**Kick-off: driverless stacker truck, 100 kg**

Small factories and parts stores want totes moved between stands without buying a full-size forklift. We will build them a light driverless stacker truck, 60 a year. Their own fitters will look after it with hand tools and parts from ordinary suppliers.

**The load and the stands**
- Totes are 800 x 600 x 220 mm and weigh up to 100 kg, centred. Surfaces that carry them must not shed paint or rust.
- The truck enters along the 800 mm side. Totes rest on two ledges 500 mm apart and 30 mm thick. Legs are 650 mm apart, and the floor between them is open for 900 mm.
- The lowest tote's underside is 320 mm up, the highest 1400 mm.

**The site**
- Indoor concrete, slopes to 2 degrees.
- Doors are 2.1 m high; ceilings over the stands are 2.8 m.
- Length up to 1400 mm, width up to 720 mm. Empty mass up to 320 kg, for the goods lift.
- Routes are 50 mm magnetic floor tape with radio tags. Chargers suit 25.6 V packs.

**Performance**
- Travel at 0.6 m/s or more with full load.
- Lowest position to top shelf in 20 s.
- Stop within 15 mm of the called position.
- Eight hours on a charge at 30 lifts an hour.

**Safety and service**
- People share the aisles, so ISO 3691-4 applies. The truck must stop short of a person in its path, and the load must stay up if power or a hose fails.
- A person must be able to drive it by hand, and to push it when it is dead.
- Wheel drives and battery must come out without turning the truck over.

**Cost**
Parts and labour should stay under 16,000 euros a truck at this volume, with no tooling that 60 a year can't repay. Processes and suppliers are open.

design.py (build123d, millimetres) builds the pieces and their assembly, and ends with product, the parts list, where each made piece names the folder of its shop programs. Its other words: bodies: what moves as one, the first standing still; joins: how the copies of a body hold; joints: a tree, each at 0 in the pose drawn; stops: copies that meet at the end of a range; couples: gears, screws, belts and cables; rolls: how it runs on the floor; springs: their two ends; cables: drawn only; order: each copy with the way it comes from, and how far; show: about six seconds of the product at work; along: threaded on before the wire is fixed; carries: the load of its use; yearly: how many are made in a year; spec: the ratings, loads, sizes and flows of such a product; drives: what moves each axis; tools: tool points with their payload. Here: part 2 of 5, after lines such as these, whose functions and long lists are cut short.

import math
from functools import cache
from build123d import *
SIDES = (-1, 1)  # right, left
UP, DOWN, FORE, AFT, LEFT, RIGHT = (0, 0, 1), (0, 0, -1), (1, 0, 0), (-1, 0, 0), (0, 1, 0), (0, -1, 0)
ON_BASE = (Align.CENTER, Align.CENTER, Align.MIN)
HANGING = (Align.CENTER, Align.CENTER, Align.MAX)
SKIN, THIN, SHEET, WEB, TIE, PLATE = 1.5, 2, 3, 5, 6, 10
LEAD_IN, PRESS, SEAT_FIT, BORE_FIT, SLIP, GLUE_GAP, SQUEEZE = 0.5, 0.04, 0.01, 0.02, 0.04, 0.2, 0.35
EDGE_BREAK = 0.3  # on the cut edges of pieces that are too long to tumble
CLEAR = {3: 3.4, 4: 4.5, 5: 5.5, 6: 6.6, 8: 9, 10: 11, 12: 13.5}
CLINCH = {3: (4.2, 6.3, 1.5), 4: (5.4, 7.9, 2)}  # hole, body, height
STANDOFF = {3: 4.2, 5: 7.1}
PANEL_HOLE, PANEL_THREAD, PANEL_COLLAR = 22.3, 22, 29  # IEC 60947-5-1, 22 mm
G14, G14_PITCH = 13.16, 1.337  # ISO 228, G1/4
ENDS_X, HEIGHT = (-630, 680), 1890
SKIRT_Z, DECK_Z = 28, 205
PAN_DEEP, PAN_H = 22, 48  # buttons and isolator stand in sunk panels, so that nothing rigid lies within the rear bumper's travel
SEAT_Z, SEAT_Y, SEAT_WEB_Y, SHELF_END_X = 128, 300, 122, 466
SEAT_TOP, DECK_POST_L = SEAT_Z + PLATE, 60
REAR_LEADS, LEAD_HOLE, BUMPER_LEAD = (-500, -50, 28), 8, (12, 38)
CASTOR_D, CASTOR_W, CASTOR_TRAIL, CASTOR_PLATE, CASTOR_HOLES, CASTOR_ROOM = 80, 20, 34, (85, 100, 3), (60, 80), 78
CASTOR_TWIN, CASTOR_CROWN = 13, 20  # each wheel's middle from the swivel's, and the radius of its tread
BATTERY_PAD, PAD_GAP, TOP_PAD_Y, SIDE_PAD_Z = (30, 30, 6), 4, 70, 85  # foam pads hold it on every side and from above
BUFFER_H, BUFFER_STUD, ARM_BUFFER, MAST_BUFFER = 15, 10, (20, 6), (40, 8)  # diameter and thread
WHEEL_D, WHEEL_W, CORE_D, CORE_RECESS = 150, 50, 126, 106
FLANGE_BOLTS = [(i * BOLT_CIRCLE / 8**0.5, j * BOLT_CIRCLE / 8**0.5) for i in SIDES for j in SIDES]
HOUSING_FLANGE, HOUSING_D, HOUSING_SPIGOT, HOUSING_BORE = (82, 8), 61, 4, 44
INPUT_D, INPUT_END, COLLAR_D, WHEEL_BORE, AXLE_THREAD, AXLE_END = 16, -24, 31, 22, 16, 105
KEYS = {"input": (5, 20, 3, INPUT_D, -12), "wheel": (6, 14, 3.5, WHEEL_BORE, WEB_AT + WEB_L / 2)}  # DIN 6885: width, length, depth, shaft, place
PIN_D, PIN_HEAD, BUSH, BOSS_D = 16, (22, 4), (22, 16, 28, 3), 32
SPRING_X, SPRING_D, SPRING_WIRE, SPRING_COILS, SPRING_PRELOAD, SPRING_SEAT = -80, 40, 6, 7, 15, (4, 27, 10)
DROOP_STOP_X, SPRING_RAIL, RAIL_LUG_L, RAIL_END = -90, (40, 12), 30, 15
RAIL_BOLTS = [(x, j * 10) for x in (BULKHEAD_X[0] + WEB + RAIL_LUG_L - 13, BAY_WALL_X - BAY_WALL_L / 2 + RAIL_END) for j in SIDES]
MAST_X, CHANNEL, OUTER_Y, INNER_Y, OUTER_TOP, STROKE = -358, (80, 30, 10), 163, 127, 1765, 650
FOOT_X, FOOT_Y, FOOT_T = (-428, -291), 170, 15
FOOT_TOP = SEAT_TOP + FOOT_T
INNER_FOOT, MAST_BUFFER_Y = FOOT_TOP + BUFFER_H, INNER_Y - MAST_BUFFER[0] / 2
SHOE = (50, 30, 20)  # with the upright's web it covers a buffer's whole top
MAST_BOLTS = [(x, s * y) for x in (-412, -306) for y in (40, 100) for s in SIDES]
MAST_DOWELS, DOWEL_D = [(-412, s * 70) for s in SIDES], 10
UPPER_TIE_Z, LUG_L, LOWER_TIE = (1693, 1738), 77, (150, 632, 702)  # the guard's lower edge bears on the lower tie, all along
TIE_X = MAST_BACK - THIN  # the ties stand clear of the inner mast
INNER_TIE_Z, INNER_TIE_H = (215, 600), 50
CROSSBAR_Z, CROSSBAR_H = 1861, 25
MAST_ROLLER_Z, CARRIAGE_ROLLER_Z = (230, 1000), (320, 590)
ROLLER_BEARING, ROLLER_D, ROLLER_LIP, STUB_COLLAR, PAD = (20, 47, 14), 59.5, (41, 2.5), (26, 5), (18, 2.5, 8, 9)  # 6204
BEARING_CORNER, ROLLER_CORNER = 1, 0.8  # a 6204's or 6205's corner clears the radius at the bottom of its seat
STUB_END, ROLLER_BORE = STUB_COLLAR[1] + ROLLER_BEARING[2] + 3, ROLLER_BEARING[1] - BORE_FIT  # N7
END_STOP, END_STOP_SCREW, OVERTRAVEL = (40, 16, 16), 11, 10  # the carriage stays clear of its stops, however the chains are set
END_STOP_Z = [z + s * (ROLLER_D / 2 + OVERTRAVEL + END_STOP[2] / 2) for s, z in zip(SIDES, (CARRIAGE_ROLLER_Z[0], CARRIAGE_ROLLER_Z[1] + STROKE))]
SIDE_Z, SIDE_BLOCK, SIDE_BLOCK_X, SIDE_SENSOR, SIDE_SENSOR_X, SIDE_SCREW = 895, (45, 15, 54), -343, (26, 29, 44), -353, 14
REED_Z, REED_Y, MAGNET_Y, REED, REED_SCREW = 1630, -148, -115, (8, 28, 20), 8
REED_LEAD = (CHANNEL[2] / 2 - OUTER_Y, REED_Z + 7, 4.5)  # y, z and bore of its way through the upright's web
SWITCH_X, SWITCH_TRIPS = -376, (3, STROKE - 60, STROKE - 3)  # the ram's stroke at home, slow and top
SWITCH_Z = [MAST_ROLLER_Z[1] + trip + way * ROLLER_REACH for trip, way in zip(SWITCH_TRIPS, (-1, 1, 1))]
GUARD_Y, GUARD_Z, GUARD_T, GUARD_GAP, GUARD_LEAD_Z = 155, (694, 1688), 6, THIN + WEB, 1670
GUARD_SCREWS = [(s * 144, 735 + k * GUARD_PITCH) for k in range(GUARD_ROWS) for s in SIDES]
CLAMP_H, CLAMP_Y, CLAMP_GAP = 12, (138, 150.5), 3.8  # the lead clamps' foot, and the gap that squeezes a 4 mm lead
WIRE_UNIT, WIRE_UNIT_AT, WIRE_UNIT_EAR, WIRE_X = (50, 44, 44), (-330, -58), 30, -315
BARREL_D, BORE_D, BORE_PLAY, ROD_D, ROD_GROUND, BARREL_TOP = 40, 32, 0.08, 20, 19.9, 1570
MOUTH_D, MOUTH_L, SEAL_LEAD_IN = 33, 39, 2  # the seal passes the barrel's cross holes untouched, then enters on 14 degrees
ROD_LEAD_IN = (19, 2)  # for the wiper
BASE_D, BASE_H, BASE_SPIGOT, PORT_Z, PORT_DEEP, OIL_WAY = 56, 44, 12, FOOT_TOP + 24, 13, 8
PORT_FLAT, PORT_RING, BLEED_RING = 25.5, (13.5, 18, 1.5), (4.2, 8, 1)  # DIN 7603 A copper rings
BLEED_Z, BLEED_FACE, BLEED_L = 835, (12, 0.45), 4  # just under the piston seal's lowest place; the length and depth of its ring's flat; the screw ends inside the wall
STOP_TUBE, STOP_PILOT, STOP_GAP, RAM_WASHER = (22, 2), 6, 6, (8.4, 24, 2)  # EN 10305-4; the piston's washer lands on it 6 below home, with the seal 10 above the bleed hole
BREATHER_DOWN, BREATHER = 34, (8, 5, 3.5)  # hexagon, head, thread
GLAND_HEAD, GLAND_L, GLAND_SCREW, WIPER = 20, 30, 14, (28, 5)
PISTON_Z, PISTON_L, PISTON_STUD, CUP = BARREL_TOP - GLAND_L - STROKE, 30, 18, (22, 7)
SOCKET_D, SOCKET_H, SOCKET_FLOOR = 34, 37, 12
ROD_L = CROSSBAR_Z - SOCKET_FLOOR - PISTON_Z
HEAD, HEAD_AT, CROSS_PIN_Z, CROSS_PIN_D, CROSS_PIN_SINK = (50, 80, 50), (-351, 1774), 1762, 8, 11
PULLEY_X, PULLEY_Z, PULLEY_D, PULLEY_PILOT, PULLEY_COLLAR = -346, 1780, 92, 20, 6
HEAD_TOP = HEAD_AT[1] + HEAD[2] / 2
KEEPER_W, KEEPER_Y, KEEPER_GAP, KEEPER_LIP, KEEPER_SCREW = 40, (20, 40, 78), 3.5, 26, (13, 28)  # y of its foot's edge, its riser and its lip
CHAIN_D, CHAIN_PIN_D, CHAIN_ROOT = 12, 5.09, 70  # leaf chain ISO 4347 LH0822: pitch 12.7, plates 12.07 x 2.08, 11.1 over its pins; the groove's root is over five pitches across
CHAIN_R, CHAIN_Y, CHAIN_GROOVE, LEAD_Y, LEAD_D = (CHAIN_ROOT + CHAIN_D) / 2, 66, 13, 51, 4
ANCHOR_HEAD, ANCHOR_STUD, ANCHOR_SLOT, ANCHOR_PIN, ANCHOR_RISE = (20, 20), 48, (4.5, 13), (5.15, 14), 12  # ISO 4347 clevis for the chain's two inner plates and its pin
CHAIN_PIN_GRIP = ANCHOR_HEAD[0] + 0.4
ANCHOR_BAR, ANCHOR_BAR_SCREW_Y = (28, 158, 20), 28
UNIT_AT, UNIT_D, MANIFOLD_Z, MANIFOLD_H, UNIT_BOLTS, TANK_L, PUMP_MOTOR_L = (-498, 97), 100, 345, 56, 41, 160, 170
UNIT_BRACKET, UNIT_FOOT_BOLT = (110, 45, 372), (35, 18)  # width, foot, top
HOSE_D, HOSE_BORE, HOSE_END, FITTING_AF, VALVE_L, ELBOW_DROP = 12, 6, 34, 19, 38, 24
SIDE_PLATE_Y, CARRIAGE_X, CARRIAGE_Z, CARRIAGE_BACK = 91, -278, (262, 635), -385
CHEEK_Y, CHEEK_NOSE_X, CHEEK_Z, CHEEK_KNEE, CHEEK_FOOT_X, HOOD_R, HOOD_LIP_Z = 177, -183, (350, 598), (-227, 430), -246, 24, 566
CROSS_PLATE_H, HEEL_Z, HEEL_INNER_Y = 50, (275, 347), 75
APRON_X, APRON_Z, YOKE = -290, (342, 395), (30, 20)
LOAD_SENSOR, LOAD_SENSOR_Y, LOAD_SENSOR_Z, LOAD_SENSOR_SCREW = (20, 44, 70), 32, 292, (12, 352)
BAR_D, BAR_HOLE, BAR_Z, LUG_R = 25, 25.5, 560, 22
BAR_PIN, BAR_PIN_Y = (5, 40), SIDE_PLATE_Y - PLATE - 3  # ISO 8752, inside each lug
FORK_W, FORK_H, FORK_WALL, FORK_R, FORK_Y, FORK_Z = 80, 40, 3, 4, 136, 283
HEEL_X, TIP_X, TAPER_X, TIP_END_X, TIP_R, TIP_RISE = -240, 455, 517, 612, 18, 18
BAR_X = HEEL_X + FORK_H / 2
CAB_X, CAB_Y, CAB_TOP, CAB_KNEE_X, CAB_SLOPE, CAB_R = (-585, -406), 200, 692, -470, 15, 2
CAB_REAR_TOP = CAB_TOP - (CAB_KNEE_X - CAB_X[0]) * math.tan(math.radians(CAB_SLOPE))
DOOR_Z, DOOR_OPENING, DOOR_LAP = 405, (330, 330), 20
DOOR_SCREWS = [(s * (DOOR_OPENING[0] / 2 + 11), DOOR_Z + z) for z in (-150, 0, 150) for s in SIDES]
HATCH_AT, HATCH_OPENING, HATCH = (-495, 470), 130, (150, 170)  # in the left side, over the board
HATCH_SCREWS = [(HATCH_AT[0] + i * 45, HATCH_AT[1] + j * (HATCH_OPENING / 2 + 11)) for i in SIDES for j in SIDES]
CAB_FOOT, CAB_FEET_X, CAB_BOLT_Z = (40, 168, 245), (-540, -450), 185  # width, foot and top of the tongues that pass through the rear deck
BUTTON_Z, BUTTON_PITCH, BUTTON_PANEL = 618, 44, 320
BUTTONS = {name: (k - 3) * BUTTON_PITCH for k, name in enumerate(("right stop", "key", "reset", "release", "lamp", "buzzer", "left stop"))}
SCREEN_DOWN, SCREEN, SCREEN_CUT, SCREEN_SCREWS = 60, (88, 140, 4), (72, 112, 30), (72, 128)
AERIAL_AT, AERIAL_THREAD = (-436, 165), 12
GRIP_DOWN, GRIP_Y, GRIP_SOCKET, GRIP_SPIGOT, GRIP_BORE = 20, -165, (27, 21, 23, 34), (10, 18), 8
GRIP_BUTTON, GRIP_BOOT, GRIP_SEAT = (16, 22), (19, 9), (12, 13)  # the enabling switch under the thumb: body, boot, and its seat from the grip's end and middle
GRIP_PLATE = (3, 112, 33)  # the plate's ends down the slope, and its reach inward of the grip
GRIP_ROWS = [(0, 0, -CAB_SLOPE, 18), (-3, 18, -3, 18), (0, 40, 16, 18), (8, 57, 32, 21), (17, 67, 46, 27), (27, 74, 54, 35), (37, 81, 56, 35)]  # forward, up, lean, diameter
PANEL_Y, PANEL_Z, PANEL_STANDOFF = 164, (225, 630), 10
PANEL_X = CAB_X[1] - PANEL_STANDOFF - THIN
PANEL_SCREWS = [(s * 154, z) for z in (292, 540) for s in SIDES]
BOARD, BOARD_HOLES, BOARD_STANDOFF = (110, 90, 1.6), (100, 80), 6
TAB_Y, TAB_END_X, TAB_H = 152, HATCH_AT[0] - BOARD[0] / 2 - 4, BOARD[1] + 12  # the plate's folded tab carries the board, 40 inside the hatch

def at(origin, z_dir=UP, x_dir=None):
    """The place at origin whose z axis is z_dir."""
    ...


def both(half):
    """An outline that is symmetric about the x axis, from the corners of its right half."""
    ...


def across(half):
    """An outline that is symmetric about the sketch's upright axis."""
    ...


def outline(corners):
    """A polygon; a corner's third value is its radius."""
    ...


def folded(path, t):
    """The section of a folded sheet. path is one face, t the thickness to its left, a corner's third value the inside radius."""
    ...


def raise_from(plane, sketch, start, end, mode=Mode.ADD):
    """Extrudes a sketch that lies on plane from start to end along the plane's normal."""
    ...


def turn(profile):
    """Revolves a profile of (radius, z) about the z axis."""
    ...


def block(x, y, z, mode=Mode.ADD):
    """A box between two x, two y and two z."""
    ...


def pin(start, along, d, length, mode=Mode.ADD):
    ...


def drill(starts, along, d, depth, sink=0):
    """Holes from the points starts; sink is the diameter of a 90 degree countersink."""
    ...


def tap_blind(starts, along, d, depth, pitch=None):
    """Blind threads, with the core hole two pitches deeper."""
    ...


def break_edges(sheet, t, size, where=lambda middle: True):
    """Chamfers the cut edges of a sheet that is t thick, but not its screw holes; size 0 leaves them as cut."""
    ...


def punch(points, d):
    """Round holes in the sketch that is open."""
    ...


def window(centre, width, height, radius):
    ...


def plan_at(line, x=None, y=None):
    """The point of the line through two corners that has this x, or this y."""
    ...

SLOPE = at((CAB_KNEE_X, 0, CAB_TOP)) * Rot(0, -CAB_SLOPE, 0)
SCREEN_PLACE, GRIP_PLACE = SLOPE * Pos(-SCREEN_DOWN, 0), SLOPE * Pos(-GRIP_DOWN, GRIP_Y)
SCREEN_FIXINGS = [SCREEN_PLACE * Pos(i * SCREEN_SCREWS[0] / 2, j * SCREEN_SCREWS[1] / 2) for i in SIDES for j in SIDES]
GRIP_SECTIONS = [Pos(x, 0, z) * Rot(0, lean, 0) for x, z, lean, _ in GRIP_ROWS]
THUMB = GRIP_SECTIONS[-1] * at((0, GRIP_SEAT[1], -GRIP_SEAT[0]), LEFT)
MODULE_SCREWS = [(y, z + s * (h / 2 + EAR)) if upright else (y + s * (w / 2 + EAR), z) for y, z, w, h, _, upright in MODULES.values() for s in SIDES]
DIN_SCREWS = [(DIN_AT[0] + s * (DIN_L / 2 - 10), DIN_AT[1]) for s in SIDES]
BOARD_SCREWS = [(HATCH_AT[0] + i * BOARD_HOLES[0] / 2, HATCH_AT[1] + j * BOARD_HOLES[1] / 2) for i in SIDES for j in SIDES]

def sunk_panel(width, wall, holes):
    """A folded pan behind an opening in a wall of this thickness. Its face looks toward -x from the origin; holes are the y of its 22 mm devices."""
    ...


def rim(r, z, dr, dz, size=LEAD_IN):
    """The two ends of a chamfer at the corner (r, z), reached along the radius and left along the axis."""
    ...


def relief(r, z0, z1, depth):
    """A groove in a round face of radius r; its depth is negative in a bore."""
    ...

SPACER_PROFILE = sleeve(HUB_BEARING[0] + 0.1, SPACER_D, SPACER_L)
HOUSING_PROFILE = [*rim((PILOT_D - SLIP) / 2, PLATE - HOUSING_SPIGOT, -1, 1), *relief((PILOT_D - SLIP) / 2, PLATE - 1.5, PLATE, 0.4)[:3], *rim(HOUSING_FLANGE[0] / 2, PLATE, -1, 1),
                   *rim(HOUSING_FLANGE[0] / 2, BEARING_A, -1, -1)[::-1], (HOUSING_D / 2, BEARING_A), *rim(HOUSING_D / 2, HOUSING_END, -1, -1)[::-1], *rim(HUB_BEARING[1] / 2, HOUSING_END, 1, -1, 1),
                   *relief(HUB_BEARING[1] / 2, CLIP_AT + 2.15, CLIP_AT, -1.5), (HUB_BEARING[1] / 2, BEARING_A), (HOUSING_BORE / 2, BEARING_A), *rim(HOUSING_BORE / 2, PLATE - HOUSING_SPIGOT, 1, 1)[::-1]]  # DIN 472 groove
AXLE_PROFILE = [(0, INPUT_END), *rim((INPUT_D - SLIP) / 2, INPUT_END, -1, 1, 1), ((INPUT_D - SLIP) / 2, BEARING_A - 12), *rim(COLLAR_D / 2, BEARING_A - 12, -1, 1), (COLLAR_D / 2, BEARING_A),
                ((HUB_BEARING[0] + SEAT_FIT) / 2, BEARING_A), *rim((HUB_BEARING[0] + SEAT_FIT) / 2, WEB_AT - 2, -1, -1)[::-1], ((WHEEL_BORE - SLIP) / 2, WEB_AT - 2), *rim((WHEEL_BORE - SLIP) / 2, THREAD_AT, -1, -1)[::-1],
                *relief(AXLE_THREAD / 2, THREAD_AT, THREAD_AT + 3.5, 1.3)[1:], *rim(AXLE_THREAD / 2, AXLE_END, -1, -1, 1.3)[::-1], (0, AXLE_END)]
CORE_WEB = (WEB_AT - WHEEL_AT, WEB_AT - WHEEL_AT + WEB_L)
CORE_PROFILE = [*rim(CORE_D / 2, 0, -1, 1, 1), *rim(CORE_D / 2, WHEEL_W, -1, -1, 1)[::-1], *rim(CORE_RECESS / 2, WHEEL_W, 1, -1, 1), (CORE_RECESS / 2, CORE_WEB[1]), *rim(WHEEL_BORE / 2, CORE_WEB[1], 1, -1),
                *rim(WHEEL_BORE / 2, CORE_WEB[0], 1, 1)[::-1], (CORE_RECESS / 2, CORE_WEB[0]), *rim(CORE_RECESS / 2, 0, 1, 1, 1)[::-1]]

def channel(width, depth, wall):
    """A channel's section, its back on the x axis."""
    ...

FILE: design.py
def make_spring_rail():
    width, t = SPRING_RAIL
    with BuildPart() as rail:
        block((RAIL_BOLTS[0][0] - 10, RAIL_BOLTS[-1][0] + 10), (-width / 2, width / 2), (0, t))
        drill([(x, y, 0) for x, y in RAIL_BOLTS], UP, CLEAR[6], t)
        drill([(SPRING_X, 0, 0)], UP, 5, t)
        drill([(0, 0, 0)], UP, 6, t)
    return rail.part


def make_hub_housing():
    with BuildPart() as housing:
        turn(HOUSING_PROFILE)
        drill([(x, y, PLATE) for x, y in FLANGE_BOLTS], UP, CLEAR[5], HOUSING_FLANGE[1])
    return housing.part


def key_place(key):
    """The floor of a keyseat in the axle."""
    _, _, depth, shaft, z = KEYS[key]
    return at((shaft / 2 - depth, 0, z), FORE, UP)


def make_axle():
    with BuildPart() as axle:
        turn(AXLE_PROFILE)
        for key, (width, length, *_) in KEYS.items():
            with BuildSketch(Plane(key_place(key))):
                SlotOverall(length, width)
            extrude(amount=width, mode=Mode.SUBTRACT)
    return axle.part


def make_axle_spacer():
    with BuildPart() as spacer:
        turn(SPACER_PROFILE)
    return spacer.part


HUB_KEYWAY = WHEEL_BORE / 2 + 2.8  # DIN 6885


def make_wheel_core():
    with BuildPart() as core:
        turn(CORE_PROFILE)
        block((0, HUB_KEYWAY), (-KEYS["wheel"][0] / 2, KEYS["wheel"][0] / 2), CORE_WEB, Mode.SUBTRACT)
    return core.part


# ---------------------------------------------------------------- Mast


def make_mast_foot():
    with BuildPart() as foot:
        with BuildSketch():
            add(outline(both([(FOOT_X[0], -FOOT_Y, 8), (FOOT_X[1], -FOOT_Y, 8)])))
            punch(MAST_BOLTS, 12)
            punch([(MAST_X, s * MAST_BUFFER_Y) for s in SIDES], MAST_BUFFER[1])
            punch([(WIRE_UNIT_AT[0] - WIRE_UNIT_EAR, WIRE_UNIT_AT[1] + s * 14) for s in SIDES], 4)
        extrude(amount=FOOT_T)
        drill([(x, y, 0) for x, y in MAST_DOWELS], UP, DOWEL_D, FOOT_T, DOWEL_D + 2 * LEAD_IN)
        drill([(MAST_X, 0, FOOT_T)], DOWN, ROD_D, FOOT_T, ROD_D + 2 * LEAD_IN)
    return foot.part


def outer_upright(side):
    """The channel with the threads that both sides have. Its back lies on the x axis; on the left it stands turned round."""
    raise_from(Plane.XY, channel(*CHANNEL), FOOT_TOP, OUTER_TOP)
    drill([(-side * (SIDE_SENSOR_X - MAST_X), 0, SIDE_Z + s * SIDE_SCREW) for s in SIDES], LEFT, 4, CHANNEL[2])
    tap_blind([(side * CHANNEL[0] / 2, OUTER_Y - y, z) for y, z in GUARD_SCREWS[1::2]], (-side, 0, 0), 4, 7.5)


def make_right_outer_upright():
    with BuildPart() as upright:
        outer_upright(-1)
        tap_blind([(CHANNEL[0] / 2, OUTER_Y + REED_Y + s * REED_SCREW, REED_Z) for s in SIDES], AFT, 3, 6)
        drill([(CHANNEL[0] / 2, OUTER_Y + REED_LEAD[0], REED_LEAD[1])], AFT, REED_LEAD[2], CHANNEL[0])
        chamfer(upright.edges().group_by(Axis.Z)[-1], EDGE_BREAK)
    return upright.part


def make_left_outer_upright():
    with BuildPart() as upright:
        outer_upright(1)
        drill([(MAST_X - SWITCH_X, 0, z) for z in SWITCH_Z], LEFT, 12, CHANNEL[2])
        chamfer(upright.edges().group_by(Axis.Z)[-1], EDGE_BREAK)
    return upright.part


def make_inner_upright():
    with BuildPart() as upright:
        raise_from(Plane.XY, channel(*CHANNEL), INNER_FOOT, HEIGHT)
        for y, way in ((0, LEFT), (CHANNEL[2], RIGHT)):
            drill([(0, y, z) for z in MAST_ROLLER_Z], way, ROLLER_BEARING[0], CHANNEL[2], ROLLER_BEARING[0] + 2 * LEAD_IN)
        drill([(s * END_STOP_SCREW, 0, z) for z in (*END_STOP_Z, INNER_FOOT + SHOE[2] / 2) for s in SIDES], LEFT, CLEAR[6], CHANNEL[2])
        tap_blind([(CHANNEL[0] / 2, INNER_Y + MAGNET_Y, REED_Z + s * REED_SCREW) for s in SIDES], AFT, 3, 6)
        chamfer(upright.edges().group_by(Axis.Z)[-1], EDGE_BREAK)
    return upright.part


def make_upper_tie(edge_break=EDGE_BREAK):
    with BuildPart() as tie:
        with BuildSketch(Plane.YZ):
            Rectangle(2 * (OUTER_Y + TIE), UPPER_TIE_Z[1] - UPPER_TIE_Z[0], align=(Align.CENTER, Align.MIN))
            punch([(s * ANCHOR_BAR_SCREW_Y, ANCHOR_BAR[2] / 2 + 1) for s in SIDES], CLEAR[8])
        extrude(amount=TIE)
        break_edges(tie, TIE, edge_break)
    return tie.part


def make_tie_lug():
    height = UPPER_TIE_Z[1] - UPPER_TIE_Z[0]
    with BuildPart() as lug:
        raise_from(Plane.XZ, outline([(0, 0), (LUG_L, 0, 3), (LUG_L, height, 3), (0, height)]), -TIE / 2, TIE / 2)
    return lug.part


def make_lower_tie():
    y, low, high = LOWER_TIE
    with BuildPart() as tie:
        with BuildSketch(Plane.YZ):
            Rectangle(2 * y, high - low, align=(Align.CENTER, Align.MIN))
        extrude(amount=WEB)
    return tie.part


def make_tie_packer():
    y, low, high = LOWER_TIE
    with BuildPart() as packer:
        with BuildSketch(Plane.YZ):
            Rectangle(y - OUTER_Y + CHANNEL[1], high - low, align=(Align.CENTER, Align.MIN))
        extrude(amount=THIN)
    return packer.part


def make_inner_tie():
    with BuildPart() as tie:
        with BuildSketch(Plane.YZ):
            Rectangle(2 * (INNER_Y - CHANNEL[1]), INNER_TIE_H, align=(Align.CENTER, Align.MIN))
        extrude(amount=TIE)
    return tie.part


def make_crossbar():
    with BuildPart() as bar:
        Box(CHANNEL[0] - 2 * CHANNEL[2], 2 * (INNER_Y - CHANNEL[2]), CROSSBAR_H, align=ON_BASE)
        drill([(0, 0, CROSSBAR_H)], DOWN, CLEAR[10], CROSSBAR_H, 22.4)  # ISO 10642 M10
    return bar.part


def make_end_stop():
    with BuildPart() as stop:
        Box(*END_STOP)
        drill([(s * END_STOP_SCREW, -END_STOP[1] / 2, 0) for s in SIDES], LEFT, 6, END_STOP[1])
    return stop.part


def make_mast_shoe():
    with BuildPart() as shoe:
        Box(*SHOE)
        drill([(s * END_STOP_SCREW, -SHOE[1] / 2, 0) for s in SIDES], LEFT, 6, SHOE[1])
    return shoe.part


def make_side_block():
    with BuildPart() as base:
        Box(*SIDE_BLOCK)
        drill([(SIDE_SENSOR_X - SIDE_BLOCK_X, -SIDE_BLOCK[1] / 2, s * SIDE_SCREW) for s in SIDES], LEFT, CLEAR[4], SIDE_BLOCK[1])
    return base.part


def make_guard():
    with BuildPart() as guard:
        with BuildSketch():
            with Locations((sum(GUARD_Z) / 2, 0)):
                RectangleRounded(GUARD_Z[1] - GUARD_Z[0], 2 * GUARD_Y, 6)
            punch([(z, y) for y, z in GUARD_SCREWS], 5)
            punch([(GUARD_LEAD_Z, LEAD_Y)], LEAD_HOLE)
        extrude(amount=GUARD_T)
    return guard.part


def lead_clamp(side, hook):
    """Stands between upright and guard under a guard screw, and presses the leads on the upright."""
    foot, leads = CLAMP_Y
    corners = [(-GUARD_GAP, foot), (0, foot), (0, leads), (-CLAMP_GAP, leads), *hook]
    raise_from(Plane.XY, outline([(x, side * y) for x, y in corners]), -CLAMP_H / 2, CLAMP_H / 2)
    drill([(0, side * GUARD_SCREWS[1][0], 0)], AFT, CLEAR[4], GUARD_GAP)


def make_right_lead_clamp():
    with BuildPart() as clamp:
        lead_clamp(-1, [(-CLAMP_GAP, OUTER_Y - 1.8), (0, OUTER_Y - 1.8), (0, OUTER_Y), (-GUARD_GAP, OUTER_Y)])
    return clamp.part


def make_left_lead_clamp():  # reaches round the corner over the switches' leads
    with BuildPart() as clamp:
        lead_clamp(1, [(-CLAMP_GAP, OUTER_Y + CLAMP_GAP), (10.5, OUTER_Y + CLAMP_GAP), (10.5, OUTER_Y), (13, OUTER_Y), (13, OUTER_Y + GUARD_GAP), (-GUARD_GAP, OUTER_Y + GUARD_GAP)])
    return clamp.part


def stub(pilot, high, bearings):
    """A stub axle for 6204 bearings: pilot, collar, seat and DIN 471 groove."""
    r, collar = ROLLER_BEARING[0] / 2, STUB_COLLAR[0]
    clip = high + bearings * ROLLER_BEARING[2]
    return [(0, -pilot), *rim(r + PRESS / 2, -pilot, -1, 1), (r + PRESS / 2, 0), *rim(collar / 2, 0, -1, 1), (collar / 2, high), (r + SEAT_FIT / 2, high),
            *relief(r + SEAT_FIT / 2, clip, clip + 1.3, 0.505), *rim(r + SEAT_FIT / 2, clip + 3, -1, -1)[::-1]]


def bearing_bore(bearings):
    """The bore of a roller or pulley, from its open end to the lip behind the bearings."""
    end = bearings * ROLLER_BEARING[2] + 1
    return [*rim(ROLLER_BORE / 2, end, 1, -1), (ROLLER_BORE / 2, 0), (ROLLER_LIP[0] / 2, 0), *rim(ROLLER_LIP[0] / 2, -ROLLER_LIP[1], 1, 1)[::-1]]


ROLLER_STUB_PROFILE = [*stub(CHANNEL[2], STUB_COLLAR[1], 1), (PAD[2] / 2, STUB_END), (PAD[2] / 2, STUB_END - PAD[3] - 1), (0, STUB_END - PAD[3] - 1)]
PULLEY_STUB_PROFILE = [*stub(PULLEY_PILOT, PULLEY_COLLAR, 2), (0, PULLEY_COLLAR + 2 * ROLLER_BEARING[2] + 3)]
ROLLER_PROFILE = [*rim(ROLLER_D / 2, -ROLLER_LIP[1], -1, 1, 1), *rim(ROLLER_D / 2, ROLLER_BEARING[2] + 1, -1, -1, 1)[::-1], *bearing_bore(1)]
PAD_PROFILE = [(0, -PAD[3]), *rim(PAD[2] / 2 + 0.05, -PAD[3], -1, 1), *relief(PAD[2] / 2 + 0.05, -2, 0, 0.3)[:3], (PAD[0] / 2, 0), *rim(PAD[0] / 2, PAD[1], -1, -1, 1)[::-1], (0, PAD[1])]
PULLEY_FACE_Y = HEAD[1] / 2 + PULLEY_COLLAR
PULLEY_PROFILE = [*rim(PULLEY_D / 2, -ROLLER_LIP[1], -1, 1), *relief(PULLEY_D / 2, LEAD_Y - PULLEY_FACE_Y - 2.5, LEAD_Y - PULLEY_FACE_Y + 2.5, PULLEY_D / 2 - CHAIN_R + LEAD_D / 2),
                  *relief(PULLEY_D / 2, CHAIN_Y - PULLEY_FACE_Y - CHAIN_GROOVE / 2, CHAIN_Y - PULLEY_FACE_Y + CHAIN_GROOVE / 2, (PULLEY_D - CHAIN_ROOT) / 2),
                  *rim(PULLEY_D / 2, 2 * ROLLER_BEARING[2] + 1, -1, -1)[::-1], *bearing_bore(2)]


def make_roller_stub():  # its pilot fills the web and is dressed flush once pressed in, since the carriage's thrust pads slide over it
    with BuildPart() as axle:
        turn(ROLLER_STUB_PROFILE)
    return axle.part


def make_roller():  # ground to suit the tracks of its mast, 0.5 under their gap
    with BuildPart() as roller:
        turn([(r, z, ROLLER_CORNER * ((r, z) == (ROLLER_BORE / 2, 0))) for r, z in ROLLER_PROFILE])
    return roller.part


def make_thrust_pad():
    with BuildPart() as pad:
        turn(PAD_PROFILE)
    return pad.part


def make_pulley_stub():
    with BuildPart() as axle:
        turn(PULLEY_STUB_PROFILE)
    return axle.part


def make_pulley():
    with BuildPart() as pulley:
        turn(PULLEY_PROFILE)
    return pulley.part


# ---------------------------------------------------------------- Ram, head and chain anchors

IN_BARREL, IN_MOUTH, IN_STOP_TUBE = (BORE_D - BORE_PLAY) / 2, (MOUTH_D - BORE_PLAY) / 2, STOP_TUBE[0] / 2 - STOP_TUBE[1] - 0.15
BASE_TOP = BASE_H + BASE_SPIGOT + STOP_PILOT
BASE_PROFILE = [(0, 0.5 - FOOT_T), *rim((ROD_D - SLIP) / 2, 0.5 - FOOT_T, -1, 1, 1), ((ROD_D - SLIP) / 2, 0), *rim(BASE_D / 2, 0, -1, 1), *rim(BASE_D / 2, BASE_H, -1, -1, 2)[::-1], *relief(IN_BARREL, BASE_H, BASE_H + 2, 0.4)[1:],
                *rim(IN_BARREL, BASE_H + BASE_SPIGOT, -1, -1, 1)[::-1], (IN_STOP_TUBE, BASE_H + BASE_SPIGOT), *rim(IN_STOP_TUBE, BASE_TOP, -1, -1, 1)[::-1],
                (OIL_WAY / 2, BASE_TOP), (OIL_WAY / 2, PORT_Z - FOOT_TOP - 5), (0, PORT_Z - FOOT_TOP - 5)]
GLAND_PROFILE = [*rim(IN_MOUTH, -GLAND_L, -1, 1, 1), *relief(IN_MOUTH, -GLAND_SCREW - 3.05, -GLAND_SCREW + 3.05, 3), *relief(IN_MOUTH, -2, 0, 0.4)[:3], (BARREL_D / 2, 0), *rim(BARREL_D / 2, GLAND_HEAD, -1, -1, 1)[::-1],
                 *rim(WIPER[0] / 2, GLAND_HEAD, 1, -1), (WIPER[0] / 2, GLAND_HEAD - WIPER[1]), (ROD_D / 2, GLAND_HEAD - WIPER[1]), *rim(ROD_D / 2, -GLAND_L, 1, 1, 1)[::-1]]
CUP_AT = -PISTON_L - CUP[1] - 0.3
PISTON_PROFILE = [(0, CUP_AT), *rim(CUP[0] / 2, CUP_AT, -1, 1), (CUP[0] / 2, -PISTON_L), (IN_BARREL, -PISTON_L), *rim(IN_BARREL, 0, -1, -1, 1)[::-1],
                  *relief(6, 0, 3.5, 1.2)[1:], *rim(6, PISTON_STUD, -1, -1, 1.2)[::-1], (0, PISTON_STUD)]
SOCKET_PROFILE = [*rim(SOCKET_D / 2, 0, -1, 1, 1), *rim(SOCKET_D / 2, SOCKET_H, -1, -1)[::-1], (CLEAR[10] / 2, SOCKET_H), (CLEAR[10] / 2, SOCKET_H - SOCKET_FLOOR),
                  (ROD_D / 2, SOCKET_H - SOCKET_FLOOR), *rim(ROD_D / 2, 0, 1, 1, 1)[::-1]]
ANCHOR_PROFILE = [(0, -ANCHOR_STUD), *rim(6, -ANCHOR_STUD, -1, 1, 1.2), *relief(6, -3.5, 0, 1.2)[:3], *rim(ANCHOR_HEAD[0] / 2, 0, -1, 1), *rim(ANCHOR_HEAD[0] / 2, ANCHOR_HEAD[1], -1, -1, 1)[::-1], (0, ANCHOR_HEAD[1])]
GLAND_SCREWS = [Rot(0, 0, a) * at((-BARREL_D / 2, 0, BARREL_TOP - GLAND_SCREW), AFT) for a in range(0, 360, 60)]
BLEED = at((BLEED_FACE[1] - BARREL_D / 2, 0, BLEED_Z), AFT)
STOP_HOLE_Z = BLEED_Z - OIL_WAY
BREATHER_PLACE = at((-BARREL_D / 2, 0, BARREL_TOP - BREATHER_DOWN), AFT)
MOUTH_PROFILE = [(MOUTH_D / 2 + LEAD_IN, BARREL_TOP), (MOUTH_D / 2, BARREL_TOP - SEAL_LEAD_IN), (MOUTH_D / 2, BARREL_TOP - MOUTH_L), (BORE_D / 2, BARREL_TOP - MOUTH_L - SEAL_LEAD_IN)]
ROD_PROFILE = [(ROD_GROUND / 2, 0), (ROD_GROUND / 2, ROD_L - ROD_LEAD_IN[1]), (ROD_LEAD_IN[0] / 2, ROD_L)]


def make_ram_base():
    with BuildPart() as base:
        turn(BASE_PROFILE)
        tap_blind([(0, 0, 0.5 - FOOT_T)], UP, 8, 18)
        block((-BASE_D, -PORT_FLAT), (-BASE_D, BASE_D), (0, BASE_H), Mode.SUBTRACT)  # the sealing ring's seat
        for d, depth in ((G14, PORT_DEEP), (11.8, PORT_DEEP + 3), (HOSE_BORE, PORT_FLAT)):
            drill([(-PORT_FLAT, 0, PORT_Z - FOOT_TOP)], FORE, d, depth)
    return base.part


def make_barrel():  # EN 10305-1 cylinder tube, bought honed to H8 and Ra 0.4; its one weld, at the base, lies 650 under the seal's track
    foot = FOOT_TOP + BASE_H
    with BuildPart() as barrel:
        turn([(BORE_D / 2, foot), (BARREL_D / 2, foot), (BARREL_D / 2, BARREL_TOP), *MOUTH_PROFILE])
        with Locations(*GLAND_SCREWS):
            Cylinder(3, 6, align=HANGING, mode=Mode.SUBTRACT)
        with Locations(BREATHER_PLACE):
            Cylinder(2.5, 6, align=HANGING, mode=Mode.SUBTRACT)
        with Locations(BLEED):
            Box(BLEED_FACE[0], BLEED_FACE[0], 2, align=ON_BASE, mode=Mode.SUBTRACT)
            Cylinder(2, 6, align=HANGING, mode=Mode.SUBTRACT)
    return barrel.part


def make_stop_tube():  # the ram's own lower stop; oil and air pass through it and its cross hole
    d, wall = STOP_TUBE
    foot, top = FOOT_TOP + BASE_H + BASE_SPIGOT, round(PISTON_Z + CUP_AT - RAM_WASHER[2] - STOP_GAP)
    with BuildPart() as tube:
        with BuildSketch(Plane.XY.offset(foot)):
            Circle(d / 2)
            Circle(d / 2 - wall, mode=Mode.SUBTRACT)
        extrude(amount=top - foot)
        drill([(0, -d / 2, STOP_HOLE_Z)], LEFT, OIL_WAY, d)
    return tube.part


def make_gland():
    with BuildPart() as gland:
        turn(GLAND_PROFILE)
    return gland.part


def make_piston():
    with BuildPart() as piston:
        turn(PISTON_PROFILE)
        tap_blind([(0, 0, CUP_AT)], UP, 8, 16)
    return piston.part


def make_rod():
    with BuildPart() as rod:
        turn([(0, 0), *ROD_PROFILE, (0, ROD_L)])
        tap_blind([(0, 0, 0)], UP, 12, PISTON_STUD + 4)
        tap_blind([(0, 0, ROD_L)], DOWN, 10, 26)
        for s in SIDES:  # the countersinks spare the wiper's lip
            drill([(s * ROD_D / 2, 0, CROSS_PIN_Z - PISTON_Z)], (-s, 0, 0), CROSS_PIN_D, ROD_D, CROSS_PIN_SINK)
    return rod.part


def make_rod_socket():
    with BuildPart() as socket:
        turn(SOCKET_PROFILE)
    return socket.part


def make_head_block():
    x, z = HEAD_AT
    with BuildPart() as head:
        Box(*HEAD)
        drill([(MAST_X - x, 0, -HEAD[2] / 2)], UP, ROD_D, HEAD[2], ROD_D + 2 * LEAD_IN)
        drill([(HEAD[0] / 2, 0, CROSS_PIN_Z - z)], AFT, CROSS_PIN_D, HEAD[0], CROSS_PIN_D + 2 * LEAD_IN)
        for s in SIDES:
            drill([(PULLEY_X - x, s * HEAD[1] / 2, PULLEY_Z - z)], (0, -s, 0), ROLLER_BEARING[0], PULLEY_PILOT + 2, ROLLER_BEARING[0] + 2 * LEAD_IN)
        tap_blind([(PULLEY_X - x + i * KEEPER_SCREW[0], s * KEEPER_SCREW[1], HEAD[2] / 2) for i in SIDES for s in SIDES], DOWN, 4, 7)
    return head.part


def make_chain_keeper():  # arches over a pulley, so that a slack chain can't leave its groove
    edge, riser, lip = KEEPER_Y
    top = PULLEY_Z + PULLEY_D / 2 + KEEPER_GAP - HEAD_TOP
    with BuildPart() as keeper:
        raise_from(Plane.YZ, folded([(edge, 0), (riser, 0, THIN), (riser, top, THIN), (lip, top, THIN), (lip, top - KEEPER_LIP)], THIN), -KEEPER_W / 2, KEEPER_W / 2)
        drill([(s * KEEPER_SCREW[0], KEEPER_SCREW[1], 0) for s in SIDES], UP, CLEAR[4], THIN)
    return keeper.part


def make_chain_anchor():
    width, depth = ANCHOR_SLOT
    d, high = ANCHOR_HEAD
    with BuildPart() as anchor:
        turn(ANCHOR_PROFILE)
        block((-d, d), (-width / 2, width / 2), (high - depth, high), Mode.SUBTRACT)
        drill([(0, -d / 2, ANCHOR_PIN[1])], LEFT, ANCHOR_PIN[0], d)
    return anchor.part


def anchor_holes(x, depth):
    drill([(x, s * CHAIN_Y, 0) for s in SIDES], UP, 12.5, depth)
    drill([(x, LEAD_Y, 0)], UP, LEAD_HOLE, depth)


def make_anchor_bar():
    width, length, height = ANCHOR_BAR
    with BuildPart() as bar:
        Box(width, length, height, align=(Align.MIN, Align.CENTER, Align.MIN))
        anchor_holes(PULLEY_X - CHAIN_R - TIE_X, height)
        drill([(0, s * ANCHOR_BAR_SCREW_Y, height / 2) for s in SIDES], FORE, 8, width)
    return bar.part

def make_unit_bracket():
    width, foot, top = UNIT_BRACKET
    with BuildPart() as bracket:
        raise_from(Plane.YZ, folded([(-foot, 0), (0, 0, WEB), (0, top - SEAT_TOP)], WEB), -width / 2, width / 2)
        with BuildSketch(Plane.XZ):
            with Locations((0, top - SEAT_TOP)):
                SlotCenterToCenter(2 * (top - MANIFOLD_Z), 26, rotation=90)  # for the pressure elbow
            with Locations(*[(s * UNIT_BOLTS, MANIFOLD_Z - SEAT_TOP) for s in SIDES]):
                Circle(CLEAR[10] / 2)
        extrude(amount=WEB, mode=Mode.SUBTRACT)
        drill([(s * UNIT_FOOT_BOLT[0], UNIT_FOOT_BOLT[1] - UNIT_AT[1] + UNIT_D / 2, 0) for s in SIDES], UP, CLEAR[8], WEB)
    return bracket.part


# ---------------------------------------------------------------- Carriage and forks


def make_side_plate():
    low, high = CARRIAGE_Z
    toe = HEEL_X - PLATE
    with BuildPart() as plate:
        with BuildSketch():
            add(outline([(CARRIAGE_BACK, low, 12), (CARRIAGE_X, low), (toe, HEEL_Z[0]), (toe, HEEL_Z[1]), (CARRIAGE_X, HEEL_Z[1] + 28, 20), (CARRIAGE_X, CHEEK_Z[1] + 2), (CARRIAGE_X - 19, high, 6), (CARRIAGE_BACK, high, 12)]))
            window(((CARRIAGE_BACK + CARRIAGE_X) / 2, 480), 45, 110, 20)
            punch([(MAST_X, z) for z in CARRIAGE_ROLLER_Z], ROLLER_BEARING[0])
        extrude(amount=PLATE)
        for z, way in ((0, UP), (PLATE, DOWN)):
            drill([(MAST_X, y, z) for y in CARRIAGE_ROLLER_Z], way, ROLLER_BEARING[0], PLATE, ROLLER_BEARING[0] + 2 * LEAD_IN)
    return plate.part


def make_cross_plate():
    with BuildPart() as plate:
        with BuildSketch(Plane.YZ):
            Rectangle(2 * CHEEK_Y, CROSS_PLATE_H, align=(Align.CENTER, Align.MAX))
        extrude(amount=PLATE)
    return plate.part


def make_cheek():
    low, high = CHEEK_Z
    with BuildPart() as cheek:
        with BuildSketch():
            add(outline([(CARRIAGE_X, low), (CHEEK_FOOT_X, low, 4), (*CHEEK_KNEE, 300), (CHEEK_NOSE_X, HOOD_LIP_Z - 2, 30), (CHEEK_NOSE_X, high, HOOD_R + SHEET), (CARRIAGE_X, high)]))
            punch([(BAR_X, BAR_Z)], BAR_HOLE)
        extrude(amount=PLATE)
    return cheek.part


def make_hood(edge_break=EDGE_BREAK):
    with BuildPart() as hood:
        raise_from(Plane.XZ, folded([(CARRIAGE_X, CHEEK_Z[1]), (CHEEK_NOSE_X, CHEEK_Z[1], HOOD_R), (CHEEK_NOSE_X, HOOD_LIP_Z)], -SHEET), -CHEEK_Y, CHEEK_Y)
        break_edges(hood, SHEET, edge_break)
    return hood.part


def make_bar_lug():
    with BuildPart() as lug:
        with BuildSketch():
            Circle(LUG_R)
            root = CARRIAGE_X + PLATE - BAR_X
            Polygon((root, 7 - LUG_R), (0, -LUG_R), (0, LUG_R), (root, LUG_R), align=None)
            punch([(0, 0)], BAR_HOLE)
        extrude(amount=PLATE)
    return lug.part


def make_heel_plate():
    with BuildPart() as plate:
        with BuildSketch(Plane.YZ):
            RectangleRounded(CHEEK_Y - HEEL_INNER_Y, HEEL_Z[1] - HEEL_Z[0], 4)
        extrude(amount=PLATE)
    return plate.part


def make_apron():
    with BuildPart() as apron:
        with BuildSketch(Plane.YZ):
            add(outline(across([(SIDE_PLATE_Y - PLATE, z) for z in APRON_Z])))
            punch([(LOAD_SENSOR_Y + s * LOAD_SENSOR_SCREW[0], LOAD_SENSOR_SCREW[1]) for s in SIDES], CLEAR[4])
        extrude(amount=TIE)
    return apron.part


def make_yoke():
    with BuildPart() as yoke:
        Box(YOKE[0], 2 * (SIDE_PLATE_Y - PLATE), YOKE[1], align=(Align.MAX, Align.CENTER, Align.MIN))
        anchor_holes(PULLEY_X + CHAIN_R - APRON_X, YOKE[1])
        tap_blind([(WIRE_X - APRON_X, WIRE_UNIT_AT[1] + 14, 0)], UP, 4, 10)
    return yoke.part


BAR_PROFILE = [(0, -CHEEK_Y - PLATE), *rim(BAR_D / 2, -CHEEK_Y - PLATE, -1, 1, 1), *rim(BAR_D / 2, CHEEK_Y + PLATE, -1, -1, 1)[::-1], (0, CHEEK_Y + PLATE)]


def make_fork_bar():
    with BuildPart() as bar:
        turn(BAR_PROFILE)
        drill([(-BAR_D / 2, 0, s * BAR_PIN_Y) for s in SIDES], FORE, BAR_PIN[0], BAR_D)
    return bar.part


def fork_tube(plane, length):
    with BuildSketch() as section:
        RectangleRounded(FORK_W, FORK_H, FORK_R)
        RectangleRounded(FORK_W - 2 * FORK_WALL, FORK_H - 2 * FORK_WALL, FORK_R - FORK_WALL, mode=Mode.SUBTRACT)
    raise_from(plane, section.sketch, 0, length)


BLADE_L, SHANK_L, TIP_L = TIP_X - HEEL_X - SHEET, BAR_Z - FORK_H / 2 - FORK_Z, TIP_END_X - TIP_X


def make_fork_blade():
    with BuildPart() as blade:
        fork_tube(Plane.YZ, BLADE_L)
        drill([(FORK_H / 2 - SHEET, 0, -FORK_H / 2)], UP, 5, FORK_H)  # vents blade and shank
    return blade.part


def make_fork_shank():
    with BuildPart() as shank:
        fork_tube(Plane.XY, SHANK_L)
    return shank.part


def make_heel_cap():
    with BuildPart() as cap:
        with BuildSketch(Plane.YZ):
            RectangleRounded(FORK_W, FORK_H, FORK_R)
        extrude(amount=SHEET)
    return cap.part


def make_fork_eye():
    with BuildPart() as eye:
        Box(FORK_H, FORK_W, FORK_H)
        drill([(0, -FORK_W / 2, 0)], LEFT, BAR_HOLE, FORK_W, BAR_HOLE + 2)
        drill([(FORK_H / 2, 0, 0)], AFT, 8, FORK_H / 2)  # locks the fork on the bar
    return eye.part


TIP_PLAN = both([(0, -FORK_W / 2), (TAPER_X - TIP_X, -FORK_W / 2, 100), (TIP_L, -TIP_R - 2, TIP_R)])


def make_fork_tip():
    with BuildPart() as tip:
        raise_from(Plane.XY, outline(TIP_PLAN), -FORK_H, 0)
        fillet([e for e in tip.edges().group_by(Axis.Z)[-1] if e.center().X > 1], FORK_R)
        raise_from(Plane.XZ, outline([(0, -FORK_H), (2 * TIP_L, -FORK_H), (2 * TIP_L, 2 * TIP_RISE - FORK_H)]), -FORK_W, FORK_W, Mode.SUBTRACT)
    return tip.part


# ---------------------------------------------------------------- Cabinet and controls


def make_cabinet_shell(edge_break=EDGE_BREAK):
    back, front = CAB_X
    side = outline([(back - 1, DECK_Z), (front, DECK_Z), (front, CAB_TOP, CAB_R + SKIN), (CAB_KNEE_X, CAB_TOP, CAB_R + SKIN), (back + 6, CAB_REAR_TOP + 6 * math.tan(math.radians(CAB_SLOPE))), (back + 6, CAB_REAR_TOP), (back - 1, CAB_REAR_TOP)])
    with BuildPart() as shell:
        raise_from(Plane.XY, folded(both([(front, -CAB_Y), (back, -CAB_Y, CAB_R)]), -SKIN), DECK_Z, CAB_TOP)
        raise_from(Plane.XZ, side, -CAB_Y - 1, CAB_Y + 1, Mode.INTERSECT)
        with BuildSketch(Plane.YZ.offset(back)):
            with Locations((0, DOOR_Z)):
                RectangleRounded(*DOOR_OPENING, 12)
            with Locations((0, BUTTON_Z)):
                RectangleRounded(BUTTON_PANEL, PAN_H, THIN)
        extrude(amount=SKIN, mode=Mode.SUBTRACT)
        drill([(back, y, z) for y, z in DOOR_SCREWS], FORE, CLINCH[4][0], SKIN)
        with BuildSketch(Plane.XZ.offset(-CAB_Y)):
            with Locations(HATCH_AT):
                RectangleRounded(HATCH_OPENING, HATCH_OPENING, 8)
            with Locations(*HATCH_SCREWS):
                Circle(CLINCH[4][0] / 2)
        extrude(amount=SKIN, mode=Mode.SUBTRACT)
        break_edges(shell, SKIN, edge_break)
    return shell.part


def make_button_panel():
    with BuildPart() as panel:
        sunk_panel(BUTTON_PANEL, SKIN, BUTTONS.values())
    return panel.part


def make_cabinet_hood(edge_break=EDGE_BREAK):
    back, front = CAB_X
    eave = back + SKIN + 0.4
    y = CAB_Y - SKIN
    with BuildPart() as hood:
        raise_from(Plane.XZ, folded([(front, DECK_Z), (front, CAB_TOP, CAB_R), (CAB_KNEE_X, CAB_TOP, CAB_R), plan_at([(back, CAB_REAR_TOP), (CAB_KNEE_X, CAB_TOP)], x=eave)], SKIN), -y, y)
        for s in SIDES:  # clear of the shell's bends
            with Locations(SLOPE * Pos((back - CAB_KNEE_X) / math.cos(math.radians(CAB_SLOPE)), s * y) * Rot(0, 0, 45)):
                Box(6, 6, 10, mode=Mode.SUBTRACT)
        with Locations(SCREEN_PLACE):
            Box(SCREEN_CUT[0] + 1, SCREEN_CUT[1] + 1, 10, mode=Mode.SUBTRACT)
        with Locations(*SCREEN_FIXINGS):
            Cylinder(CLINCH[3][0] / 2, 10, mode=Mode.SUBTRACT)
        with Locations(GRIP_PLACE):
            Cylinder(PANEL_HOLE / 2, 10, mode=Mode.SUBTRACT)
        drill([(*AERIAL_AT, CAB_TOP)], DOWN, AERIAL_THREAD + 0.3, SKIN)
        drill([(front, v, z) for v, z in PANEL_SCREWS], AFT, STANDOFF[5], SKIN)
        break_edges(hood, SKIN, edge_break)
    return hood.part


def make_cabinet_foot():  # finds its slot in the rear deck and is screwed from outside, behind a wing
    width, low, high = CAB_FOOT
    with BuildPart() as foot:
        with BuildSketch(Plane.XZ):
            add(outline(across([(width / 2 - 5, low), (width / 2, low + 10), (width / 2, high)])))
            punch([(0, CAB_BOLT_Z)], 6)
        extrude(amount=TIE / 2, both=True)
    return foot.part


def make_door():
    with BuildPart() as door:
        with BuildSketch(Plane.YZ):
            RectangleRounded(DOOR_OPENING[0] + 2 * DOOR_LAP, DOOR_OPENING[1] + 2 * DOOR_LAP, 10)
            punch([(y, z - DOOR_Z) for y, z in DOOR_SCREWS], CLEAR[4])
            with Locations((0, -115), (0, 115)):
                with GridLocations(95, 14, 3, 4):
                    SlotOverall(75, 5, mode=Mode.SUBTRACT)  # vents
        extrude(amount=SKIN)
    return door.part


def make_hatch():
    with BuildPart() as hatch:
        with BuildSketch(Plane.XZ):
            with Locations(HATCH_AT):
                RectangleRounded(*HATCH, 8)
            punch(HATCH_SCREWS, CLEAR[4])
        extrude(amount=SKIN)
    return hatch.part


def make_grip_plate():  # spreads a hand's force on the grip into the cabinet's side and roof
    upper, lower, inward = GRIP_PLATE
    with BuildPart() as plate:
        with BuildSketch():
            add(outline([(-upper, SKIN - CAB_Y), (-upper, GRIP_Y + inward, 6), (-lower, GRIP_Y + inward, 6), (-lower, SKIN - CAB_Y)]))
            punch([(-GRIP_DOWN, GRIP_Y)], PANEL_THREAD + 1)
        extrude(amount=WEB)
    return plate.part


def make_control_plate():
    with BuildPart() as plate:
        with BuildSketch(Plane.YZ):
            add(outline(across([(PANEL_Y, z, 6) for z in PANEL_Z])))
            punch(PANEL_SCREWS, CLEAR[5])
            punch(MODULE_SCREWS + DIN_SCREWS, CLINCH[4][0])
        extrude(amount=THIN)
        block((0, THIN), (TAB_Y - 3 * THIN, PANEL_Y), [HATCH_AT[1] + s * (TAB_H / 2 + SHEET) for s in SIDES], Mode.SUBTRACT)  # bend reliefs
        raise_from(Plane.XY, folded([(0, TAB_Y - 3 * THIN), (0, TAB_Y, THIN), (TAB_END_X - PANEL_X, TAB_Y)], -THIN), HATCH_AT[1] - TAB_H / 2, HATCH_AT[1] + TAB_H / 2)
        drill([(x - PANEL_X, TAB_Y, z) for x, z in BOARD_SCREWS], LEFT, STANDOFF[3], THIN)
    return plate.part


def make_io_board():
    with BuildPart() as board:
        with BuildSketch():
            Rectangle(*BOARD[:2])
            with GridLocations(*BOARD_HOLES, 2, 2):
                Circle(1.6, mode=Mode.SUBTRACT)
        extrude(amount=BOARD[2])
    return board.part


def make_grip():
    with BuildPart() as grip:
        loft([Face(Wire.make_circle(row[3] / 2, Plane(place))) for place, row in zip(GRIP_SECTIONS, GRIP_ROWS)])
        with Locations(GRIP_SECTIONS[0]):  # for the joystick's steel lever
            Cylinder(GRIP_SPIGOT[0] / 2 + 0.15, GRIP_SPIGOT[1] + 1, align=ON_BASE, mode=Mode.SUBTRACT)
        loft([Face(Wire.make_circle(GRIP_BORE / 2, Plane(place))) for place in (GRIP_SECTIONS[0] * Pos(0, 0, GRIP_SPIGOT[1]), *GRIP_SECTIONS[2:-1])], mode=Mode.SUBTRACT)  # the lead's way
        with Locations(THUMB):
            Cylinder((GRIP_BUTTON[0] + GLUE_GAP) / 2, GRIP_BUTTON[1] + LEAD_IN, align=HANGING, mode=Mode.SUBTRACT)
            Cylinder(GRIP_BOOT[0] / 2 + LEAD_IN, GRIP_BOOT[1], align=ON_BASE, mode=Mode.SUBTRACT)
    return grip.part


# ---------------------------------------------------------------- Standard parts

SCREW = {3: (5.5, 2.5), 4: (7, 3), 5: (8.5, 4), 6: (10, 5), 8: (13, 6), 10: (16, 8), 12: (18, 10)}  # ISO 4762: head, key


def hexagon(af, z0, z1, mode=Mode.ADD):
    with BuildSketch() as section:
        RegularPolygon(af / 2, 6, major_radius=False)
    raise_from(Plane.XY, section.sketch, z0, z1, mode)


def shank(d, length):
    return [(0, -length), (0.4 * d, -length), (d / 2, 0.1 * d - length)]


@cache
def make_cap_screw(d, length):
    head, key = SCREW[d]
    with BuildPart() as screw:
        turn([*shank(d, length), (d / 2, 0), (head / 2, 0), (head / 2, 0.9 * d), (0.44 * head, d), (0, d)])
        hexagon(key, 0.45 * d, d, Mode.SUBTRACT)
    return screw.part


@cache
def make_button_screw(d, length):
    with BuildPart() as screw:
        turn([*shank(d, length), (d / 2, 0), (0.95 * d, 0), (0.95 * d, 0.1 * d), (0.75 * d, 0.4 * d, 0.6 * d), (0.38 * d, 0.55 * d), (0, 0.55 * d)])
        hexagon(0.6 * d, 0.15 * d, d, Mode.SUBTRACT)
    return screw.part


@cache
def make_sunk_screw(d, length):
    with BuildPart() as screw:
        turn([*shank(d, length), (d / 2, -0.62 * d), (1.12 * d, 0), (0, 0)])
        hexagon(0.6 * d, -0.4 * d, 0, Mode.SUBTRACT)
    return screw.part


@cache
def make_set_screw(d, length):
    with BuildPart() as screw:
        turn([*shank(d, length), (d / 2, 0), (0, 0)])
        hexagon(d / 2, -0.5 * length, 0, Mode.SUBTRACT)
    return screw.part


@cache
def make_nut(d, af, height):
    with BuildPart() as nut:
        hexagon(af, 0, height)
        Hole(d / 2)
    return nut.part


def make_lock_nut(d, af, height, collar):
    with BuildPart() as nut:
        hexagon(af, 0, height)
        turn([(0, height), (0.47 * af, height), (0.4 * af, height + collar), (0, height + collar)])
        Hole(d / 2)
    return nut.part


@cache
def make_ring(bore, d, height):
    with BuildPart() as ring:
        Cylinder(d / 2, height, align=ON_BASE)
        Hole(bore / 2)
    return ring.part


@cache
def make_dowel(d, length):
    with BuildPart() as dowel:
        Cylinder(d / 2, length, align=ON_BASE)
        chamfer(dowel.edges().filter_by(GeomType.CIRCLE), 0.1 * d)
    return dowel.part


@cache
def make_clinch_nut(d):
    hole, body, height = CLINCH[d]
    with BuildPart() as nut:
        turn([(d / 2, -0.9), (hole / 2, -0.9), (hole / 2, 0), (body / 2, 0), (body / 2, height), (d / 2, height)])
    return nut.part


@cache
def make_bearing_ring(size, outer):
    bore, d, width = size
    with BuildPart() as ring:
        turn([*rim(d / 2, 0, -1, 1, BEARING_CORNER), *rim(d / 2, width, -1, -1, BEARING_CORNER)[::-1], (bore / 2 + 4.5, width), (bore / 2 + 4.5, 0)] if outer else
             [(bore / 2 + 4.3, 0), (bore / 2 + 4.3, width), *rim(bore / 2, width, 1, -1, BEARING_CORNER), *rim(bore / 2, 0, 1, 1, BEARING_CORNER)[::-1]])
    return ring.part


@cache
def make_shaft_circlip(groove, width, t):  # DIN 471
    r = groove / 2
    with BuildPart() as ring:
        with BuildSketch():
            with Locations((0, 0.2 * width)):
                Circle(r + 0.8 * width)
            with Locations((0, -r - 1)):
                RectangleRounded(11, 5.4, 1.5)
            Circle(r, mode=Mode.SUBTRACT)
            Rectangle(3.4, 2 * r, align=(Align.CENTER, Align.MAX), mode=Mode.SUBTRACT)
            punch([(s * 3.6, -r - 1.8) for s in SIDES], 1.8)
        extrude(amount=t)
    return ring.part


def make_bore_circlip(groove, width, t):  # DIN 472
    r = groove / 2
    with BuildPart() as ring:
        with BuildSketch():
            Circle(r)
            punch([(0, -0.2 * width)], groove - 1.6 * width)
            with Locations((0, 4.6 - r)):
                RectangleRounded(18, 5.6, 2)
            Rectangle(7.6, groove, align=(Align.CENTER, Align.MAX), mode=Mode.SUBTRACT)
            punch([(s * 6.3, 4.6 - r) for s in SIDES], 2.5)
        extrude(amount=t)
    return ring.part


def make_key(key):  # DIN 6885 A
    width, length, *_ = KEYS[key]
    with BuildPart() as parallel:
        with BuildSketch():
            SlotOverall(length, width)
        extrude(amount=width)
    return parallel.part


def make_bush():
    d, length, flange, t = BUSH
    with BuildPart() as bush:
        turn([(PIN_D / 2, t), (flange / 2, t), (flange / 2, 0), (d / 2, 0), *rim(d / 2, t - length, -1, 1)[::-1], (PIN_D / 2, t - length)])
    return bush.part


@cache
def make_buffer(d, thread):
    with BuildPart() as buffer:
        turn([*shank(thread, BUFFER_STUD), (thread / 2, 0), (d / 2, 0), (d / 2, BUFFER_H, 1), (0, BUFFER_H)])
    return buffer.part


def make_grommet(hole, bore, t):
    lip = hole / 2 + 2
    with BuildPart() as grommet:
        turn([(bore / 2, -2), (lip, -2), *relief(lip, 0, t, 2), (lip, t + 2), (bore / 2, t + 2)])
    return grommet.part


@cache
def make_lead_bush():
    r, bore = LEAD_HOLE / 2 + SQUEEZE, LEAD_D / 2 - 0.2
    with BuildPart() as bush:
        turn([(bore, -8), (r - 1, -8), (r, -6), (r, 0), (r + 1, 0), (r + 1, 0.5), (bore, 0.5)])
    return bush.part


def make_battery_pad():
    with BuildPart() as pad:
        Box(*BATTERY_PAD)
    return pad.part


def make_spring_pin(d, length):  # ISO 8752
    wall, taper = {5: (1, 1), 8: (1.5, 1.8)}[d]
    with BuildPart() as rolled:
        with Locations((0, 0, -length / 2)):
            Cylinder(d / 2, length)
            chamfer(rolled.edges().filter_by(GeomType.CIRCLE), taper, 0.5 * wall)
            Cylinder(d / 2 - wall, length, mode=Mode.SUBTRACT)
        with Locations((0, -d / 2, -length / 2)):
            Box(0.12 * d, d, length, mode=Mode.SUBTRACT)
    return rolled.part


@cache
def make_chain_pin():
    r = CHAIN_PIN_D / 2
    with BuildPart() as chain_pin:
        turn([(0, -1.6), (4, -1.6), (4, 0), (r, 0), *relief(r, CHAIN_PIN_GRIP, CHAIN_PIN_GRIP + 0.8, r - 2), *rim(r, CHAIN_PIN_GRIP + 2.4, -1, -1)[::-1], (0, CHAIN_PIN_GRIP + 2.4)])
    return chain_pin.part


@cache
def make_e_clip():  # DIN 6799, groove 4
    with BuildPart() as clip:
        with BuildSketch():
            Circle(4.5)
            Circle(2, mode=Mode.SUBTRACT)
            Rectangle(9, 3.34, align=(Align.MIN, Align.CENTER), mode=Mode.SUBTRACT)
        extrude(amount=0.7)
    return clip.part


# ---------------------------------------------------------------- Bought units: wheels and drives


def make_tyre():
    bore = CORE_D + GLUE_GAP
    with BuildPart() as tyre:
        turn([(bore / 2, 0), (WHEEL_D / 2, 0, 6), (WHEEL_D / 2, WHEEL_W, 6), (bore / 2, WHEEL_W)])
    return tyre.part


CASTOR_AXLE = (-CASTOR_TRAIL, 0, CASTOR_D / 2 - SEAT_Z)


@cache
def make_castor_plate():
    t = CASTOR_PLATE[2]
    with BuildPart() as plate:
        with BuildSketch():
            RectangleRounded(*CASTOR_PLATE[:2], 7.5)
            with GridLocations(*CASTOR_HOLES, 2, 2):
                Circle(CLEAR[8] / 2, mode=Mode.SUBTRACT)
        extrude(amount=-t)
        turn([(0, -t), (23, -t), (29, -7.5), (6, -7.5), (6, -15.7), (9, -15.7), (6, -18.7), (0, -18.7)])  # ball race and king pin
    return plate.part


@cache
def make_castor_fork():
    x, _, z = CASTOR_AXLE
    inner = CASTOR_TWIN + CASTOR_W / 2 + 1.2
    with BuildPart() as fork:
        raise_from(Plane.YZ, folded(across([(inner, z - 20), (inner, -15.5, 4)]), -SHEET), -CASTOR_D, CASTOR_D)
        with BuildSketch(Plane.XZ):
            with Locations((x, z)):
                Circle(13)
            with Locations((0, -18)):
                Rectangle(64, 10)
            make_hull()
        extrude(amount=CASTOR_D, both=True, mode=Mode.INTERSECT)
        turn([(0, -13), (32, -13), (29, -7.7), (0, -7.7)])  # lower ball race
        drill([(0, 0, 0)], DOWN, 12.2, 20)
        pin((x, -30, z), LEFT, 10, 60)
        for s in SIDES:
            pin((x, s * (inner + SHEET), z), (0, s, 0), 17, 4.5)
            pin((x, 0, z), (0, s, 0), 16, CASTOR_TWIN - CASTOR_W / 2 - 1.2)  # spacer between the wheels
    return fork.part


@cache
def make_castor_wheel():
    r, w = CASTOR_D / 2, CASTOR_W / 2
    shoulder_r = r - CASTOR_CROWN + math.sqrt(CASTOR_CROWN**2 - w**2)
    with BuildPart() as wheel:
        with BuildSketch(Plane.XZ):
            with BuildLine():
                side = [(shoulder_r, w), (28, w), (28, 6), (11, 6), (11, w + 1), (5.1, w + 1)]
                Polyline(*side, *[(u, -v) for u, v in side[::-1]])
                ThreePointArc((shoulder_r, -w), (r, 0), (shoulder_r, w))
            make_face()
        revolve(axis=Axis.Z)
    return wheel.part
